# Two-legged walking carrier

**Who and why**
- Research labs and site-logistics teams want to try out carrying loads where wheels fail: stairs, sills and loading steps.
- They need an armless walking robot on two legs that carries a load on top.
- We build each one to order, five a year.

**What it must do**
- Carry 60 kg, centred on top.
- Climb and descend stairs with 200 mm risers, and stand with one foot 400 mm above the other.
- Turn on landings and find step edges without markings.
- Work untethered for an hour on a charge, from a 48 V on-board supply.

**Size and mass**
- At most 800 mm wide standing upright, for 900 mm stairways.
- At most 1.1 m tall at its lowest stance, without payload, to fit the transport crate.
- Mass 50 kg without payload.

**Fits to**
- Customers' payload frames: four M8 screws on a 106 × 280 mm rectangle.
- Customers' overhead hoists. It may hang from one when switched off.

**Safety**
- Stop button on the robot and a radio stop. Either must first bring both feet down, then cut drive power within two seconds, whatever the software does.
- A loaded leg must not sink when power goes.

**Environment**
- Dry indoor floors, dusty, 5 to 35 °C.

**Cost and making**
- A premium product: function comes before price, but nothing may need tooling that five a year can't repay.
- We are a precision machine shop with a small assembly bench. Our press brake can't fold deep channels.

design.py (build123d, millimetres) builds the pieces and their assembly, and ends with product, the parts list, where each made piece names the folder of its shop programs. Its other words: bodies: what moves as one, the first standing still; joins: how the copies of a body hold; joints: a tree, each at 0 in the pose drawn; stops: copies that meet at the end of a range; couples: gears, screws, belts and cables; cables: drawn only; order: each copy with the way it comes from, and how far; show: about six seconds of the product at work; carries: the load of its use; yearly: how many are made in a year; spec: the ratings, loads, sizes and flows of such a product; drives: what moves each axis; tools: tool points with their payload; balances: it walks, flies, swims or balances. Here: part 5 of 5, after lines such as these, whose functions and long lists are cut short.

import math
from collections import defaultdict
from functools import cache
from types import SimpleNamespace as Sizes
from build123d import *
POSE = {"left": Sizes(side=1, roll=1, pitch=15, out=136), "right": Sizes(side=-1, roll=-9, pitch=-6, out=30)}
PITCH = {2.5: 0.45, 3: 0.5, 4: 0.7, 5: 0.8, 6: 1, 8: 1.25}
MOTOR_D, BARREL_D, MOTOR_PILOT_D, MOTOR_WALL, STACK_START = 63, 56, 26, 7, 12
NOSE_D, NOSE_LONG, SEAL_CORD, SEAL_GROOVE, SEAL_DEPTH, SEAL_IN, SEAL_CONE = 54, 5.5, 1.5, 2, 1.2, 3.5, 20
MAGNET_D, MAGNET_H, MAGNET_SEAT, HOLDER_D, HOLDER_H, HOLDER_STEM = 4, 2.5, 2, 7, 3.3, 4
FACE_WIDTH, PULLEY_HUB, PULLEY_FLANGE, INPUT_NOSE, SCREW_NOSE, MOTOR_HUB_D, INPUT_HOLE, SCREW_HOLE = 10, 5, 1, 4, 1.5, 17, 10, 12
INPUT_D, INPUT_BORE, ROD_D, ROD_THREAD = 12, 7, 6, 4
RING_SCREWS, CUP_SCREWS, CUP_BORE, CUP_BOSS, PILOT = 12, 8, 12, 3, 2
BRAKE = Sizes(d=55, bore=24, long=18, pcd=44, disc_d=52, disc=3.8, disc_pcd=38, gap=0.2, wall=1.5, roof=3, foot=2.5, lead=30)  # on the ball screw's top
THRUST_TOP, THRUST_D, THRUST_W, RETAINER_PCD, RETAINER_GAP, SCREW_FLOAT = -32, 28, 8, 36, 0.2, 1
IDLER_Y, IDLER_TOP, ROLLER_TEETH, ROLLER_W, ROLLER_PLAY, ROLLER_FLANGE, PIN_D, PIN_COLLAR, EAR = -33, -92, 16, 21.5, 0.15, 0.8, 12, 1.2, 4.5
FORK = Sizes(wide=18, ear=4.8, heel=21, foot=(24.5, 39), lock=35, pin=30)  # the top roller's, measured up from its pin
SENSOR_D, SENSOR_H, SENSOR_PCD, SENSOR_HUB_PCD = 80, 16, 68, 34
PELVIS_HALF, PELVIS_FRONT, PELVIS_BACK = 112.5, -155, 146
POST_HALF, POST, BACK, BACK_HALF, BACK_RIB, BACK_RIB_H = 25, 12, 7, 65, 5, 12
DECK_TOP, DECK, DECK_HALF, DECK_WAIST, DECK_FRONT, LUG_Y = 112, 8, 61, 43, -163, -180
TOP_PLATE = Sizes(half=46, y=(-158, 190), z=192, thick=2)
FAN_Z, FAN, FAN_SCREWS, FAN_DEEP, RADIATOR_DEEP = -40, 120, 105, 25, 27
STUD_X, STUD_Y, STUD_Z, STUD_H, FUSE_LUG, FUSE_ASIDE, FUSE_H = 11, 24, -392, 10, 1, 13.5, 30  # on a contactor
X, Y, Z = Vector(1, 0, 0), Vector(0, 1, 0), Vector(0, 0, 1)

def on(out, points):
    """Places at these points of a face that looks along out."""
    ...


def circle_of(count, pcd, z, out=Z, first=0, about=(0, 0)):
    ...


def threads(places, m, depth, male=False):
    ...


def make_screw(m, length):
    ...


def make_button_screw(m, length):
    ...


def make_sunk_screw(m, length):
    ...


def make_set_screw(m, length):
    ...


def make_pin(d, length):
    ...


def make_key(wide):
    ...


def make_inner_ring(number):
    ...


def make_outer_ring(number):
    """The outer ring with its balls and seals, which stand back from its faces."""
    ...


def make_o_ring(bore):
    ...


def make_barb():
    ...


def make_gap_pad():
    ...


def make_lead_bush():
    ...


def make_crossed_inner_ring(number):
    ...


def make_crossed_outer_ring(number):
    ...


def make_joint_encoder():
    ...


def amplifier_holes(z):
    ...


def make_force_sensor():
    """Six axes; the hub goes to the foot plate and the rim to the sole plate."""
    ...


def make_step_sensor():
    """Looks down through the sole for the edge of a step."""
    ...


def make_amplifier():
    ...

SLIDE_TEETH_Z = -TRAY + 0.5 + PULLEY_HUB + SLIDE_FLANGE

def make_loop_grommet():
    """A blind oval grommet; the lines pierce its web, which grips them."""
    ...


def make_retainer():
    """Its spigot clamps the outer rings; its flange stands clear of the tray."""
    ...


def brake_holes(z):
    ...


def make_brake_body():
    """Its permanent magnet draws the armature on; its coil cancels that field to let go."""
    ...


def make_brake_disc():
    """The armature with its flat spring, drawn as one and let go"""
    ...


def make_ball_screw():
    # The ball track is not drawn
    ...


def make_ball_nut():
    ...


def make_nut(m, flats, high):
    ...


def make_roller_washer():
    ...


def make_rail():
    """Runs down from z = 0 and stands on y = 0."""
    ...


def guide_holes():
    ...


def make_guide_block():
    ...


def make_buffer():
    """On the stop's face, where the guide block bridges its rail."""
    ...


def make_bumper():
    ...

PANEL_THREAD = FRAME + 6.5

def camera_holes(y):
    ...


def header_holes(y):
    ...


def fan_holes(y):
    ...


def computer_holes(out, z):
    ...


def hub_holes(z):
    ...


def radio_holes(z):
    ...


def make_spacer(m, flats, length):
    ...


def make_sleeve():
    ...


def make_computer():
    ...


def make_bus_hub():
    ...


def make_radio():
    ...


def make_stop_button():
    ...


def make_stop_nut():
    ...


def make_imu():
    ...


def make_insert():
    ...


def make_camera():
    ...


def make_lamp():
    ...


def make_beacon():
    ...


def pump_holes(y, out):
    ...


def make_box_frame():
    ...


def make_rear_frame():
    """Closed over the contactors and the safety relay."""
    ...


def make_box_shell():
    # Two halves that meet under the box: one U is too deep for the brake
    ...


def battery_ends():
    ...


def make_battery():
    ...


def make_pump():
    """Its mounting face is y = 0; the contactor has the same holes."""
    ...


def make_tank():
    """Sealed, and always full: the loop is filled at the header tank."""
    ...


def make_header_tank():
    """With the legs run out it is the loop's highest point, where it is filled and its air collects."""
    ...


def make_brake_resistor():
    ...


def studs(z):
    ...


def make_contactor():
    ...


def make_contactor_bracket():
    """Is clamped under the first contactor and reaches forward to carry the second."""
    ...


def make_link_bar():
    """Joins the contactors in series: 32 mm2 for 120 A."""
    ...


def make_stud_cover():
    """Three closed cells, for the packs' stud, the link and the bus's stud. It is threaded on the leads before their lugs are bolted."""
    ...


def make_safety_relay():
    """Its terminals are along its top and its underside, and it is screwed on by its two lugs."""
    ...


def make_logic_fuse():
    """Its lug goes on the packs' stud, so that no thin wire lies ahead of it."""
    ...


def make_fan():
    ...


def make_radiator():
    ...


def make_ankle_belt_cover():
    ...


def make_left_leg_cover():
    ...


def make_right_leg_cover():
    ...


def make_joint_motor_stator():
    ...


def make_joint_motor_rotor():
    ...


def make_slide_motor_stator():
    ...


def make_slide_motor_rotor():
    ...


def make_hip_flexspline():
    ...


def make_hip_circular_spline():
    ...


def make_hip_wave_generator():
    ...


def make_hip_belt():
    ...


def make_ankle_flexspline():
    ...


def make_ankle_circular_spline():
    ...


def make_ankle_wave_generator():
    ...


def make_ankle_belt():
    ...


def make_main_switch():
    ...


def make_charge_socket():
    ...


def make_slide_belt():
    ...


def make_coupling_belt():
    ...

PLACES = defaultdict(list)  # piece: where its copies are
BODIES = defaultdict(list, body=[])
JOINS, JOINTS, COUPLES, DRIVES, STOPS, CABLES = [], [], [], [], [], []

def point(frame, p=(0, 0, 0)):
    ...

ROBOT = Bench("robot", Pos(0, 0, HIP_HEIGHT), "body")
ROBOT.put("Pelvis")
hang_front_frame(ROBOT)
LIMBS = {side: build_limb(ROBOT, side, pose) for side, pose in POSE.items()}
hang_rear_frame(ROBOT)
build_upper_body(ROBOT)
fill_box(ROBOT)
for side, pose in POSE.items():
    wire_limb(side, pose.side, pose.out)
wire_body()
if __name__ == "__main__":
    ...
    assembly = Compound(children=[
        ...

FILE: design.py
        *[place * make_box_frame() for place in PLACES["Box frame"]],  # Box frame
        *[place * make_rear_frame() for place in PLACES["Rear frame"]],  # Rear frame
        *[place * make_contactor_bracket() for place in PLACES["Contactor bracket"]],  # Contactor bracket
        *[place * make_link_bar() for place in PLACES["Link bar"]],  # Link bar
        *[place * make_stud_cover() for place in PLACES["Stud cover"]],  # Stud cover
        *[place * make_box_shell() for place in PLACES["Box shell"]],  # Box shell
        *[place * make_retainer() for place in PLACES["Bearing retainer"]],  # Bearing retainer
        *[place * make_bumper() for place in PLACES["Leg bumper"]],  # Leg bumper
        *[place * make_left_leg_cover() for place in PLACES["Left leg cover"]],  # Left leg cover
        *[place * make_right_leg_cover() for place in PLACES["Right leg cover"]],  # Right leg cover
        *[place * make_ankle_belt_cover() for place in PLACES["Dark belt cover"]],  # Dark belt cover
        *[place * make_joint_motor_stator() for place in PLACES["Joint motor stator"]],  # Joint motor stator
        *[place * make_joint_motor_rotor() for place in PLACES["Joint motor rotor"]],  # Joint motor rotor
        *[place * make_slide_motor_stator() for place in PLACES["Slide motor stator"]],  # Slide motor stator
        *[place * make_slide_motor_rotor() for place in PLACES["Slide motor rotor"]],  # Slide motor rotor
        *[place * make_hip_flexspline() for place in PLACES["Hip flexspline"]],  # Hip flexspline
        *[place * make_hip_circular_spline() for place in PLACES["Hip circular spline"]],  # Hip circular spline
        *[place * make_hip_wave_generator() for place in PLACES["Hip wave generator"]],  # Hip wave generator
        *[place * make_hip_belt() for place in PLACES["Hip belt"]],  # Hip belt
        *[place * make_hip_flexspline() for place in PLACES["Hip roll flexspline"]],  # Hip roll flexspline
        *[place * make_hip_circular_spline() for place in PLACES["Hip roll circular spline"]],  # Hip roll circular spline
        *[place * make_hip_wave_generator() for place in PLACES["Hip roll wave generator"]],  # Hip roll wave generator
        *[place * make_ankle_flexspline() for place in PLACES["Ankle flexspline"]],  # Ankle flexspline
        *[place * make_ankle_circular_spline() for place in PLACES["Ankle circular spline"]],  # Ankle circular spline
        *[place * make_ankle_wave_generator() for place in PLACES["Ankle wave generator"]],  # Ankle wave generator
        *[place * make_ankle_belt() for place in PLACES["Ankle belt"]],  # Ankle belt
        *[place * make_inner_ring("698") for place in PLACES["Bearing 698 inner ring"]],  # Bearing 698 inner ring
        *[place * make_outer_ring("698") for place in PLACES["Bearing 698 outer ring"]],  # Bearing 698 outer ring
        *[place * make_inner_ring("6800") for place in PLACES["Bearing 6800 inner ring"]],  # Bearing 6800 inner ring
        *[place * make_outer_ring("6800") for place in PLACES["Bearing 6800 outer ring"]],  # Bearing 6800 outer ring
        *[place * make_inner_ring("6801") for place in PLACES["Bearing 6801 inner ring"]],  # Bearing 6801 inner ring
        *[place * make_outer_ring("6801") for place in PLACES["Bearing 6801 outer ring"]],  # Bearing 6801 outer ring
        *[place * make_inner_ring("6804") for place in PLACES["Bearing 6804 inner ring"]],  # Bearing 6804 inner ring
        *[place * make_outer_ring("6804") for place in PLACES["Bearing 6804 outer ring"]],  # Bearing 6804 outer ring
        *[place * make_inner_ring("7001") for place in PLACES["Bearing 7001 inner ring"]],  # Bearing 7001 inner ring
        *[place * make_outer_ring("7001") for place in PLACES["Bearing 7001 outer ring"]],  # Bearing 7001 outer ring
        *[place * make_inner_ring("NKI12") for place in PLACES["Bearing NKI12 inner ring"]],  # Bearing NKI12 inner ring
        *[place * make_outer_ring("NKI12") for place in PLACES["Bearing NKI12 outer ring"]],  # Bearing NKI12 outer ring
        *[place * make_crossed_inner_ring("RB5013") for place in PLACES["Bearing RB5013 inner ring"]],  # Bearing RB5013 inner ring
        *[place * make_crossed_outer_ring("RB5013") for place in PLACES["Bearing RB5013 outer ring"]],  # Bearing RB5013 outer ring
        *[place * make_crossed_inner_ring("RA5008") for place in PLACES["Bearing RA5008 inner ring"]],  # Bearing RA5008 inner ring
        *[place * make_crossed_outer_ring("RA5008") for place in PLACES["Bearing RA5008 outer ring"]],  # Bearing RA5008 outer ring
        *[place * make_crossed_inner_ring("RB4510") for place in PLACES["Bearing RB4510 inner ring"]],  # Bearing RB4510 inner ring
        *[place * make_crossed_outer_ring("RB4510") for place in PLACES["Bearing RB4510 outer ring"]],  # Bearing RB4510 outer ring
        *[place * make_o_ring(NOSE_D) for place in PLACES["Nose O-ring"]],  # Nose O-ring
        *[place * make_o_ring(BARREL_D) for place in PLACES["Jacket O-ring"]],  # Jacket O-ring
        *[place * make_barb() for place in PLACES["Hose barb"]],  # Hose barb
        *[place * make_pin(MAGNET_D, MAGNET_H) for place in PLACES["Encoder magnet"]],  # Encoder magnet
        *[place * make_joint_encoder() for place in PLACES["Joint encoder"]],  # Joint encoder
        *[place * make_brake_body() for place in PLACES["Brake body"]],  # Brake body
        *[place * make_brake_disc() for place in PLACES["Brake disc"]],  # Brake disc
        *[place * make_pin(5, 12) for place in PLACES["Dowel 5x12"]],  # Dowel 5x12
        *[place * make_pin(4, 12) for place in PLACES["Dowel 4x12"]],  # Dowel 4x12
        *[place * make_pin(PIN_D, FORK.pin) for place in PLACES["Dowel 12x30"]],  # Dowel 12x30
        *[place * make_roller_washer() for place in PLACES["Roller washer"]],  # Roller washer
        *[place * make_rail() for place in PLACES["Rail"]],  # Rail
        *[place * make_guide_block() for place in PLACES["Guide block"]],  # Guide block
        *[place * make_buffer() for place in PLACES["Buffer"]],  # Buffer
        *[place * make_ball_screw() for place in PLACES["Ball screw"]],  # Ball screw
        *[place * make_ball_nut() for place in PLACES["Ball nut"]],  # Ball nut
        *[place * make_nut(12, 18, 8) for place in PLACES["Lock nut"]],  # Lock nut
        *[place * make_nut(12, 18, 6) for place in PLACES["Panel nut"]],  # Panel nut
        *[place * make_nut(8, 13, 6.8) for place in PLACES["Stud nut"]],  # Stud nut
        *[place * make_key(2) for place in PLACES["Key 2x2x12"]],  # Key 2x2x12
        *[place * make_key(3) for place in PLACES["Key 3x3x18"]],  # Key 3x3x18
        *[place * make_lead_bush() for place in PLACES["Lead bush"]],  # Lead bush
        *[place * make_gap_pad() for place in PLACES["Gap pad"]],  # Gap pad
        *[place * make_loop_grommet() for place in PLACES["Loop grommet"]],  # Loop grommet
        *[place * make_main_switch() for place in PLACES["Main switch"]],  # Main switch
        *[place * make_main_switch() for place in PLACES["Reset button"]],  # Reset button
        *[place * make_charge_socket() for place in PLACES["Charge socket"]],  # Charge socket
        *[place * make_slide_belt() for place in PLACES["Slide belt"]],  # Slide belt
        *[place * make_coupling_belt() for place in PLACES["Coupling belt"]],  # Coupling belt
        *[place * make_force_sensor() for place in PLACES["Force sensor"]],  # Force sensor
        *[place * make_amplifier() for place in PLACES["Foot amplifier"]],  # Foot amplifier
        *[place * make_step_sensor() for place in PLACES["Step sensor"]],  # Step sensor
        *[place * make_imu() for place in PLACES["Inertial unit"]],  # Inertial unit
        *[place * make_camera() for place in PLACES["Depth camera"]],  # Depth camera
        *[place * make_insert() for place in PLACES["Insert M3"]],  # Insert M3
        *[place * make_lamp() for place in PLACES["Green lamp"]],  # Green lamp
        *[place * make_beacon() for place in PLACES["Red lamp"]],  # Red lamp
        *[place * make_fan() for place in PLACES["Fan"]],  # Fan
        *[place * make_radiator() for place in PLACES["Radiator"]],  # Radiator
        *[place * make_computer() for place in PLACES["Computer"]],  # Computer
        *[place * make_spacer(4, 7, TOP_PLATE.z - DECK_TOP) for place in PLACES["Spacer M4x80"]],  # Spacer M4x80
        *[place * make_sleeve() for place in PLACES["Board sleeve"]],  # Board sleeve
        *[place * make_bus_hub() for place in PLACES["Bus hub"]],  # Bus hub
        *[place * make_radio() for place in PLACES["Radio"]],  # Radio
        *[place * make_stop_button() for place in PLACES["Stop button"]],  # Stop button
        *[place * make_stop_nut() for place in PLACES["Stop button nut"]],  # Stop button nut
        *[place * make_pump() for place in PLACES["Pump"]],  # Pump
        *[place * make_tank() for place in PLACES["Tank"]],  # Tank
        *[place * make_header_tank() for place in PLACES["Header tank"]],  # Header tank
        *[place * make_contactor() for place in PLACES["Contactor"]],  # Contactor
        *[place * make_safety_relay() for place in PLACES["Safety relay"]],  # Safety relay
        *[place * make_brake_resistor() for place in PLACES["Brake resistor"]],  # Brake resistor
        *[place * make_logic_fuse() for place in PLACES["Logic fuse"]],  # Logic fuse
        *[place * make_battery() for place in PLACES["Battery"]],  # Battery
        *[place * make_button_screw(3, 6) for place in PLACES["Button screw M3x6"]],  # Button screw M3x6
        *[place * make_button_screw(3, 8) for place in PLACES["Button screw M3x8"]],  # Button screw M3x8
        *[place * make_button_screw(4, 8) for place in PLACES["Button screw M4x8"]],  # Button screw M4x8
        *[place * make_button_screw(4, 10) for place in PLACES["Button screw M4x10"]],  # Button screw M4x10
        *[place * make_button_screw(4, 12) for place in PLACES["Button screw M4x12"]],  # Button screw M4x12
        *[place * make_sunk_screw(3, 8) for place in PLACES["Countersunk screw M3x8"]],  # Countersunk screw M3x8
        *[place * make_sunk_screw(4, 12) for place in PLACES["Countersunk screw M4x12"]],  # Countersunk screw M4x12
        *[place * make_sunk_screw(4, 16) for place in PLACES["Countersunk screw M4x16"]],  # Countersunk screw M4x16
        *[place * make_sunk_screw(4, 40) for place in PLACES["Countersunk screw M4x40"]],  # Countersunk screw M4x40
        *[place * make_screw(2.5, 8) for place in PLACES["Screw M2.5x8"]],  # Screw M2.5x8
        *[place * make_screw(3, 8) for place in PLACES["Screw M3x8"]],  # Screw M3x8
        *[place * make_screw(3, 10) for place in PLACES["Screw M3x10"]],  # Screw M3x10
        *[place * make_screw(3, 12) for place in PLACES["Screw M3x12"]],  # Screw M3x12
        *[place * make_screw(3, 16) for place in PLACES["Screw M3x16"]],  # Screw M3x16
        *[place * make_screw(3, 20) for place in PLACES["Screw M3x20"]],  # Screw M3x20
        *[place * make_screw(3, 25) for place in PLACES["Screw M3x25"]],  # Screw M3x25
        *[place * make_screw(4, 12) for place in PLACES["Screw M4x12"]],  # Screw M4x12
        *[place * make_screw(4, 16) for place in PLACES["Screw M4x16"]],  # Screw M4x16
        *[place * make_screw(4, 20) for place in PLACES["Screw M4x20"]],  # Screw M4x20
        *[place * make_screw(4, 25) for place in PLACES["Screw M4x25"]],  # Screw M4x25
        *[place * make_screw(4, 35) for place in PLACES["Screw M4x35"]],  # Screw M4x35
        *[place * make_screw(4, 50) for place in PLACES["Screw M4x50"]],  # Screw M4x50
        *[place * make_screw(5, 12) for place in PLACES["Screw M5x12"]],  # Screw M5x12
        *[place * make_screw(5, 16) for place in PLACES["Screw M5x16"]],  # Screw M5x16
        *[place * make_screw(5, 20) for place in PLACES["Screw M5x20"]],  # Screw M5x20
        *[place * make_screw(5, 25) for place in PLACES["Screw M5x25"]],  # Screw M5x25
        *[place * make_screw(5, 30) for place in PLACES["Screw M5x30"]],  # Screw M5x30
        *[place * make_screw(6, 12) for place in PLACES["Screw M6x12"]],  # Screw M6x12
        *[place * make_screw(6, 16) for place in PLACES["Screw M6x16"]],  # Screw M6x16
        *[place * make_screw(6, 20) for place in PLACES["Screw M6x20"]],  # Screw M6x20
        *[place * make_screw(6, 25) for place in PLACES["Screw M6x25"]],  # Screw M6x25
        *[place * make_set_screw(3, 4) for place in PLACES["Set screw M3x4"]],  # Set screw M3x4
    ])

AL7075, AL6061, AL5052, SHAFT_STEEL = "aluminium 7075-T6", "aluminium 6061-T6", "aluminium 5052-H32", "alloy steel 42CrMo4"
BLACK, BRIGHT, POLISHED, PALE, CREAM = "black anodised", "aluminium", "polished aluminium", "#d8d8c0 plastic", "#eeead6 plastic"
JOINT_KIT = "frameless brushless motor 50 x 20, 48 V 400 W, 0.7 Nm rated, 2.2 Nm peak, 9500 rpm at most"
SLIDE_KIT = "frameless brushless motor 50 x 56, 48 V 1200 W, 0.1 Nm/A, 2.7 Nm rated, 6.5 Nm peak, 4300 rpm at most"
HIP_REDUCER, ANKLE_REDUCER = "strain wave reducer, long-cup high-torque component set size 25, 100:1", "strain wave reducer, long-cup high-torque component set size 20, 100:1"
ROLL_REDUCER = "strain wave reducer, long-cup high-torque component set size 25, 160:1"
CROSSED_NAMES = {"RB5013": "sealed crossed roller bearing RB 5013, 50 x 80 x 13, 16.7 kN dynamic, 20.5 kN static", "RA5008": "sealed crossed roller bearing RA 5008, 50 x 66 x 8, 5.1 kN dynamic, 7.2 kN static",
                 "RB4510": "sealed crossed roller bearing RB 4510, 45 x 70 x 10, 8.6 kN dynamic, 11.3 kN static"}
SAFETY_RELAY = "two-channel safety relay 12 V 3 W, force-guided, monitored reset, one instant contact and two that open after 1 s, 6 A"
SCREW_BRAKE, BALL_SCREW = "permanent-magnet power-off brake 55 mm, 4.5 Nm, 12 V 12 W", "ball screw 16 x 10 with flanged nut"
STOP, PUMP = "emergency stop switch 22 mm, two break contacts", "coolant pump 12 V 10 W with sealed tank"
STANDARDS = {"Screw": "ISO4762", "Button screw": "ISO7380", "Countersunk screw": "ISO10642", "Set screw": "ISO4026"}


def made(name, material, finish, **words):
    return {name: {"folder": name.lower().replace(" ", "_"), "material": material, "finish": finish, **words}}


def bought(name, finish=None, grams=None, **words):
    return {"bought": name, **({"finish": finish, "grams": grams} if finish else {}), **words}


def rod_thread():
    return [{"male": True, "d": ROD_THREAD, "pitch": PITCH[ROD_THREAD], "from": (0, 0, 7 - PILOT), "to": (0, 0, 1.5 - PILOT)}]


def fine_thread(male, start, end):
    return [{"male": male, "d": 12, "pitch": 1, "from": (0, 0, start), "to": (0, 0, end)}]


def stance(seconds, **sides):
    """Each side is (yaw, roll, pitch, one stage's travel)."""
    move = {}
    for side, (yaw, roll, pitch, out) in sides.items():
        now = POSE[side]
        move |= {f"{side} hip yaw": yaw, f"{side} hip roll": roll - now.roll, f"{side} hip pitch": pitch - now.pitch, f"{side} slide": out - now.out,
                 f"{side} ankle pitch": pitch - now.pitch, f"{side} ankle roll": roll - now.roll}
    return {"move": move, "seconds": seconds}


product = {
    "name": "Armless carrier biped with sliding legs",
    "yearly": 5,
    "pieces": {
        **made("Joint motor housing", AL6061, BLACK),
        **made("Joint water jacket", AL6061, BLACK),
        **made("Joint motor shaft", SHAFT_STEEL, "steel"),
        **made("Slide motor housing", AL6061, BLACK),
        **made("Slide water jacket", AL6061, BLACK),
        **made("Slide motor shaft", SHAFT_STEEL, "steel"),
        **made("End shield", AL6061, BLACK),
        **made("Lead guide", "PA12", "white plastic"),
        **made("Magnet holder", AL6061, BRIGHT),
        **made("Driver board", "FR4", "green plastic"),
        **made("Motor cap", "PA12", "black plastic"),
        **made("Motor pulley", AL7075, BRIGHT),
        **made("Slide motor pulley", AL7075, BLACK),
        **made("Pulley flange", AL7075, BRIGHT),
        **made("Input pulley", AL7075, BRIGHT),
        **made("Screw pulley", AL7075, BLACK),
        **made("Input shaft", SHAFT_STEEL, "steel"),
        **made("Hip output hub", AL7075, BRIGHT),
        **made("Hip bearing housing", AL7075, BLACK),
        **made("Hip bearing cap", AL7075, BLACK),
        **made("Hip roll output hub", AL7075, BRIGHT),
        **made("Hip roll bearing housing", AL7075, BLACK),
        **made("Hip roll bearing cap", AL7075, BLACK),
        **made("Ankle output hub", AL7075, BRIGHT),
        **made("Ankle bearing housing", AL7075, BLACK),
        **made("Ankle bearing cap", AL7075, BLACK),
        **made("Hip drive plate", AL7075, BLACK),
        **made("Hip belt cover", "PA12", PALE),
        **made("Hip encoder rod", AL7075, BRIGHT, threads=rod_thread()),
        **made("Hip arm", AL7075, BLACK),
        **made("Hip idler arm", AL7075, BLACK),
        **made("Ankle drive plate", AL7075, BLACK),
        **made("Ankle belt cover", "PA12", PALE),
        **made("Ankle encoder rod", AL7075, BRIGHT, threads=rod_thread()),
        **made("Ankle arm", AL7075, BLACK),
        **made("Ankle idler arm", AL7075, BLACK),
        **made("Idler axle", SHAFT_STEEL, "steel"),
        **made("Roll cheek", AL7075, BLACK),
        **made("Idler cheek", AL7075, BLACK),
        **made("Left yoke base", AL7075, BLACK),
        **made("Right yoke base", AL7075, BLACK),
        **made("Pitch ring", AL7075, BLACK),
        **made("Motor hood", "PA12", PALE),
        **made("Carriage", AL7075, BRIGHT),
        **made("Spine", AL7075, BLACK),
        **made("Top block", AL7075, BLACK),
        **made("Brake mount", AL6061, BLACK),
        **made("Knob", "PA12", PALE),
        **made("Nut block", AL7075, BRIGHT),
        **made("Belt grip", AL7075, BRIGHT),
        **made("Grip plate", AL7075, BRIGHT),
        **made("Belt block", AL7075, BRIGHT),
        **made("Belt plate", AL6061, BRIGHT),
        **made("Belt roller", AL7075, BRIGHT),
        **made("Roller pin", SHAFT_STEEL, "steel"),
        **made("Roller bracket", AL7075, BRIGHT),
        **made("Tension bracket", AL7075, BRIGHT),
        **made("Bearing keeper", AL5052, BRIGHT),
        **made("Guide shim", AL5052, BRIGHT),
        **made("Belt guard", "PA12", "black plastic"),
        **made("Ankle cap", "PA12", PALE),
        **made("Screw steady", AL7075, BRIGHT),
        **made("Stop block", AL6061, BRIGHT),
        **made("Lower member", AL7075, BLACK),
        **made("Cable saddle", "PA12", "black plastic"),
        **made("Loop guide", "PA12", "dark grey plastic"),
        **made("Ankle ring", AL7075, BLACK),
        **made("Foot cheek", AL7075, BLACK),
        **made("Heel cheek", AL7075, BRIGHT),
        **made("Foot plate", AL7075, "dark grey anodised aluminium"),
        **made("Sole plate", AL7075, BRIGHT),
        **made("Sole", "PA12", CREAM),
        **made("Tread", "rubber NR", "#d9d2b8 rubber"),
        **made("Pelvis", AL7075, BLACK),
        **made("Front post", AL7075, BLACK),
        **made("Back plate", AL7075, BLACK),
        **made("Deck", AL7075, BRIGHT),
        **made("Top plate", AL5052, BRIGHT),
        **made("Power board", "FR4", "green plastic"),
        **made("Chest cover", "PA12", PALE),
        **made("Band", AL5052, POLISHED),
        **made("Band strap", AL5052, BRIGHT),
        **made("Band post", AL7075, BLACK),
        **made("Box frame", AL7075, BRIGHT),
        **made("Rear frame", AL7075, BRIGHT),
        **made("Contactor bracket", AL5052, BRIGHT),
        **made("Link bar", "copper", "tinned copper"),
        **made("Stud cover", "PA12", "black plastic"),
        **made("Box shell", AL5052, POLISHED),
        **made("Bearing retainer", AL7075, BLACK),
        **made("Leg bumper", "PA12", "#2b1d22 plastic"),
        **made("Left leg cover", AL5052, POLISHED),
        **made("Right leg cover", AL5052, POLISHED),
        **made("Dark belt cover", "PA12", "#232030 plastic", folder="ankle_belt_cover"),
        "Joint motor stator": bought(JOINT_KIT, "copper", 150),
        "Joint motor rotor": bought(JOINT_KIT, "steel", 62),
        "Slide motor stator": bought(SLIDE_KIT, "copper", 390),
        "Slide motor rotor": bought(SLIDE_KIT, "steel", 170),
        "Hip flexspline": bought(HIP_REDUCER, "steel", 65),
        "Hip circular spline": bought(HIP_REDUCER, "steel", 210),
        "Hip wave generator": bought(HIP_REDUCER, "steel", 105),
        "Hip belt": bought("toothed belt HTD 285-5M-9", "black rubber", 10, material="rubber"),
        "Hip roll flexspline": bought(ROLL_REDUCER, "steel", 65),
        "Hip roll circular spline": bought(ROLL_REDUCER, "steel", 210),
        "Hip roll wave generator": bought(ROLL_REDUCER, "steel", 105),
        "Ankle flexspline": bought(ANKLE_REDUCER, "steel", 41),
        "Ankle circular spline": bought(ANKLE_REDUCER, "steel", 118),
        "Ankle wave generator": bought(ANKLE_REDUCER, "steel", 65),
        "Ankle belt": bought("toothed belt HTD 265-5M-9", "black rubber", 10, material="rubber"),
        "Bearing 698 inner ring": bought("BEARING 698"),
        "Bearing 698 outer ring": bought("BEARING 698"),
        "Bearing 6800 inner ring": bought("BEARING 6800"),
        "Bearing 6800 outer ring": bought("BEARING 6800"),
        "Bearing 6801 inner ring": bought("BEARING 6801"),
        "Bearing 6801 outer ring": bought("BEARING 6801"),
        "Bearing 6804 inner ring": bought("BEARING 6804"),
        "Bearing 6804 outer ring": bought("BEARING 6804"),
        "Bearing 7001 inner ring": bought("angular contact ball bearing 7001", "steel", 6),
        "Bearing 7001 outer ring": bought("angular contact ball bearing 7001", "steel", 15),
        "Bearing NKI12 inner ring": bought("needle roller bearing NKI 12/20", "steel", 11),
        "Bearing NKI12 outer ring": bought("needle roller bearing NKI 12/20", "steel", 28),
        "Bearing RB5013 inner ring": bought(CROSSED_NAMES["RB5013"], "steel", 105),
        "Bearing RB5013 outer ring": bought(CROSSED_NAMES["RB5013"], "steel", 180),
        "Bearing RA5008 inner ring": bought(CROSSED_NAMES["RA5008"], "steel", 29),
        "Bearing RA5008 outer ring": bought(CROSSED_NAMES["RA5008"], "steel", 55),
        "Bearing RB4510 inner ring": bought(CROSSED_NAMES["RB4510"], "steel", 56),
        "Bearing RB4510 outer ring": bought(CROSSED_NAMES["RB4510"], "steel", 102),
        "Nose O-ring": bought("O-ring 51 x 1.5 EPDM", "black rubber", 0.4, material="rubber EPDM"),
        "Jacket O-ring": bought("O-ring 53 x 1.5 EPDM", "black rubber", 0.4, material="rubber EPDM"),
        "Hose barb": bought("hose fitting M5 for 6 x 4 hose, with seal and union nut", "aluminium", 1, threads=[{"male": True, "d": 5, "pitch": 0.8, "from": (0, 0, 0), "to": (0, 0, -3)}]),
        "Encoder magnet": bought("diametric magnet 4 x 2.5", "nickel", 0.3),
        "Joint encoder": bought("magnetic encoder module 14 bit, 3.3 V, 20 mm", "green plastic", 2, material="FR4"),
        "Brake body": bought(SCREW_BRAKE, "blackened steel", 255, threads=threads(brake_holes(BRAKE.long), 3, 7)),
        "Brake disc": bought(SCREW_BRAKE, "steel", 45),
        "Dowel 5x12": bought("ISO2338 5x12"),
        "Dowel 4x12": bought("ISO2338 4x12"),
        "Dowel 12x30": bought("ISO2338 12x30"),
        "Roller washer": bought("shim ring DIN 988 12 x 18 x 1.2", "steel", 1.3),
        "Rail": bought("profile rail 15 x 410", "steel", 490),
        "Guide block": bought("linear guide ball block 15, short, with wipers", "steel", 85, threads=threads(guide_holes(), 4, 8)),
        "Buffer": bought("urethane pad 24 x 8 x 4, 95 Shore A", "#c9a227 plastic", 1, material="TPU"),
        "Ball screw": bought(BALL_SCREW, "steel", 610, threads=fine_thread(True, SLIDE_TEETH_Z - SCREW_NOSE, THRUST_TOP - 1)),
        "Ball nut": bought(BALL_SCREW, "steel", 220),
        "Lock nut": bought("bearing lock nut M12 x 1 with locking set screw", "blackened steel", 12, threads=fine_thread(False, 8, 0)),
        "Panel nut": bought("ISO4035 M12x1"),
        "Key 2x2x12": bought("parallel key DIN 6885 A 2 x 2 x 12", "steel", 0.4),
        "Key 3x3x18": bought("parallel key DIN 6885 A 3 x 3 x 18", "steel", 1.2),
        "Lead bush": bought("nylon cable bush 8 x 6.5 x 8.5", "white plastic", 0.2, material="PA6"),
        "Gap pad": bought("self-adhesive thermal pad 33 x 6 x 0.5, 6 W/mK", "grey rubber", 0.3, material="rubber silicone"),
        "Loop grommet": bought("oval membrane grommet 68 x 18 for four lines", "black rubber", 3, material="rubber EPDM"),
        "Main switch": bought("latching push-button switch 12 mm, 60 V DC 5 A", "black plastic", 8, material="PA6", threads=fine_thread(True, 0, -PANEL_THREAD)),
        "Reset button": bought("momentary push-button switch 12 mm, 24 V DC 1 A", "blue plastic", 8, material="PA6", threads=fine_thread(True, 0, -PANEL_THREAD)),
        "Charge socket": bought("two-pole charge socket 12 mm, 60 V 5 A", "nickel", 8, threads=fine_thread(True, 0, -PANEL_THREAD)),
        "Slide belt": bought("high-performance toothed belt HTD 275-5M-15", "black rubber", 15, material="rubber"),
        "Coupling belt": bought("endless toothed belt HTD 1000-8M-20, high-flex steel cord, 3 kN allowed", "black rubber", 130, material="TPU"),
        "Force sensor": bought("six-axis force sensor 80 mm, 4 kN, 200 Nm", "aluminium", 240, threads=threads(circle_of(6, SENSOR_HUB_PCD, SENSOR_H) + circle_of(6, SENSOR_PCD, 0, -Z), 5, 10)),
        "Foot amplifier": bought("six-channel strain gauge amplifier 48 V 2 W, RS-485", "#1d1f4a paint", 70, threads=threads(amplifier_holes(0), 3, 6)),
        "Step sensor": bought("optical distance sensor 30 mm, 5 V 0.2 W", "dark grey plastic", 35, material="PBT-GF30"),
        "Inertial unit": bought("inertial measurement unit 5 V 1 W", "aluminium", 30),

        "Depth camera": bought("depth camera 5 V 3 W", "dark grey plastic", 72, threads=threads(camera_holes(PELVIS_FRONT), 3, 6)),
        "Insert M3": bought("INSERT M3x4"),
        "Green lamp": bought("LED 5 mm green 20 mA", "#7dff6a plastic", 0.3, material="PC"),
        "Red lamp": bought("panel lamp 12 mm, red, 12 V 0.3 W", "#e0202a plastic", 6, material="PC", threads=fine_thread(True, 0, -PANEL_THREAD)),
        "Fan": bought("fan 120 x 25, 12 V 6 W", "black plastic", 150, material="PBT-GF30"),
        "Radiator": bought("water radiator 120 x 27", "black paint", 260, material="aluminium 3003-H14", threads=threads(fan_holes(PELVIS_BACK - FAN_DEEP), 4, 9)),
        "Computer": bought("fanless embedded computer 12 V 35 W", "#26202c paint", 750, threads=threads(computer_holes(Z, TOP_PLATE.z - DECK_TOP) + computer_holes(-Z, 0), 4, 9)),
        "Spacer M4x80": bought("hexagon spacer M4 x 80, tapped both ends", "aluminium", 8, threads=threads(on(Z, [(0, 0, TOP_PLATE.z - DECK_TOP)]) + on(-Z, [(0, 0, 0)]), 4, 12)),
        "Board sleeve": bought("spacer sleeve 6 x 3.2 x 8", "aluminium", 0.5),
        "Bus hub": bought("eight-port isolated RS-485 hub, USB 5 V 2 W", "#40202a plastic", 90, threads=threads(hub_holes(0), 3, 6)),
        "Radio": bought("two-channel radio stop receiver and data link 12 V 2 W", "#dcdcec plastic", 60, threads=threads(radio_holes(0), 3, 6)),
        "Stop button": bought(STOP, "red plastic", 45, material="PA6", threads=[{"male": True, "d": 22, "pitch": 1, "from": (0, 0, -1), "to": (0, 0, -34)}]),
        "Stop button nut": bought("lock ring M22 x 1", "black plastic", 3, material="PA6", threads=[{"male": False, "d": 22, "pitch": 1, "from": (0, 0, 6), "to": (0, 0, 0)}]),
        "Pump": bought(PUMP, "black plastic", 260, threads=threads(pump_holes(0, -Y), 4, 10)),
        "Tank": bought(PUMP, "#cfc4a8 plastic", 190),
        "Header tank": bought("coolant header tank 45 ml with filler cap", "black plastic", 60, threads=threads(header_holes(PELVIS_BACK + BACK), 4, 7)),
        "Contactor": bought("sealed DC contactor 48 V 150 A with mirror contact, coil 12 V 2 W", "black plastic", 200, threads=threads(pump_holes(0, -Y), 4, 10) + threads(studs(STUD_Z + STUD_H), 8, STUD_H, male=True)),
        "Safety relay": bought(SAFETY_RELAY, "yellow plastic", 180, material="PA6"),
        "Brake resistor": bought("aluminium-housed resistor 3.3 ohm 100 W", "aluminium", 115),
        "Logic fuse": bought("fuse holder with M8 ring lug and slow fuse 3 A 125 V DC", "black plastic", 10, material="PA6"),
        "Stud nut": bought("ISO4032 M8"),
        "Battery": bought("lithium battery pack 48 V 10 Ah 60 A, in a metal case, with fuse, fused charge lead, protection board and thermistor", "dark grey paint", 3200, threads=threads(battery_ends(), 4, 10)),
        **{name: bought(f"{STANDARDS[kind]} {size}") for name in PLACES for kind, _, size in [name.rpartition(" ")] if kind in STANDARDS and size.startswith("M")},
    },
    "bodies": BODIES,
    "joins": JOINS,  # "glue": retaining compound on stators, rotors, magnets and bushes; epoxy on encoders, buffers, lamps and step sensors; contact cement under the treads
    "joints": JOINTS,
    "couples": COUPLES,  # a flexspline is drawn round and without teeth, a hair inside its circular spline
    "stops": STOPS,  # the carriage's buffers stop the lower stage too, through the coupling belt; without the belt, its horns and belt block would
    "drives": DRIVES,
    # Rails. Drives: two packs in parallel, each with its fuse, 48 V, 20 Ah, 120 A peak, through two contactors in series to the power board's eight fused outlets (30 A each).
    # The board first charges that rail through two PTC limiters, which protect themselves if it is shorted.
    # Above 57 V the board's chopper switches the brake resistor across that rail: 17 A, 980 W, more than the 860 W of the fastest descent.
    # Logic: 12 V, twice 5 A (the computer; the rest, 4.2 A), from the board's converters. They are fed from the packs' stud through the 3 A fuse on it, the main switch, the contactors' cable
    # and a damped, clamped input; a diode keeps the drives' rail from feeding them.
    # 5 V: the computer's USB ports, for hub, camera and inertial unit. Charge: 54.6 V, 4 A, from the charge socket to each pack's fused charge lead.
    # Each motor has its driver on its back, which feeds its phases, reads its magnet and thermistor and, by a thin lead, the joint's encoder; a slide's driver also switches the ball screw's brake (1 A).
    # Four trunks a side (48 V and an RS-485 pair) end in XT60 inlets, 30 A and 60 A briefly: the slide's (4 mm2; 27 A rated, 45 A peak; with a core for the brake's 12 V), the pitch's (2.5 mm2, 9 A),
    # the roll's, on to yaw, and the ankle pitch's, on to ankle roll and the foot amplifier (2.5 mm2, 18 A each). An XT30 socket passes on one 400 W motor's 9 A at most.
    # The amplifier feeds and reads the force sensor and both step sensors. The trunks' pairs go to the hub, and hub, radio, camera and inertial unit to the computer.
    # Computer, radio, pump, fan, lamps and safety relay have a plug each on the board. Stop button and radio lie in series in both of the safety relay's channels: either tells the computer at once,
    # by the halt lead, to set both feet down, and a second later the relay opens both contactors, each by a contact of its own, and cuts the brakes' 12 V, whatever the software does.
    # It stays off until the reset button is pressed and let go, and takes that only while both contactors' mirror contacts show them open.
    "cables": CABLES,
    "order": ROBOT.steps,
    "balances": True,  # it stands only under power; switched off, it hangs upright by the deck's two lugs
    "carries": [{"on": ["Deck-1"], "newtons": 600}],
    "tools": [{"on": "Deck-1", "at": point(ROBOT.frame, (0, 0, DECK_TOP)), "payload_kg": 60}],
    "show": [
        stance(1.0, left=(0, -6, 0, 122), right=(0, 6, 5, 20)),
        stance(0.9, left=(0, 0, -16, 139), right=(0, 0, 16, 139)),
        stance(0.9, left=(10, 6, 0, 60), right=(0, -6, 0, 122)),
        stance(0.9, left=(20, 0, 16, 139), right=(0, 0, -16, 139)),
        stance(0.8, left=(0, -6, 0, 122), right=(15, 10, 8, 30)),
        stance(0.9, left=(0, -3, -10, 128), right=(0, 3, 32, 70)),
        stance(0.9, **{side: (0, pose.roll, pose.pitch, pose.out) for side, pose in POSE.items()}),
    ],
    "spec": {"grams": 50000, "volts": 48, "mates": [["Deck-1", "M8"]]},
}
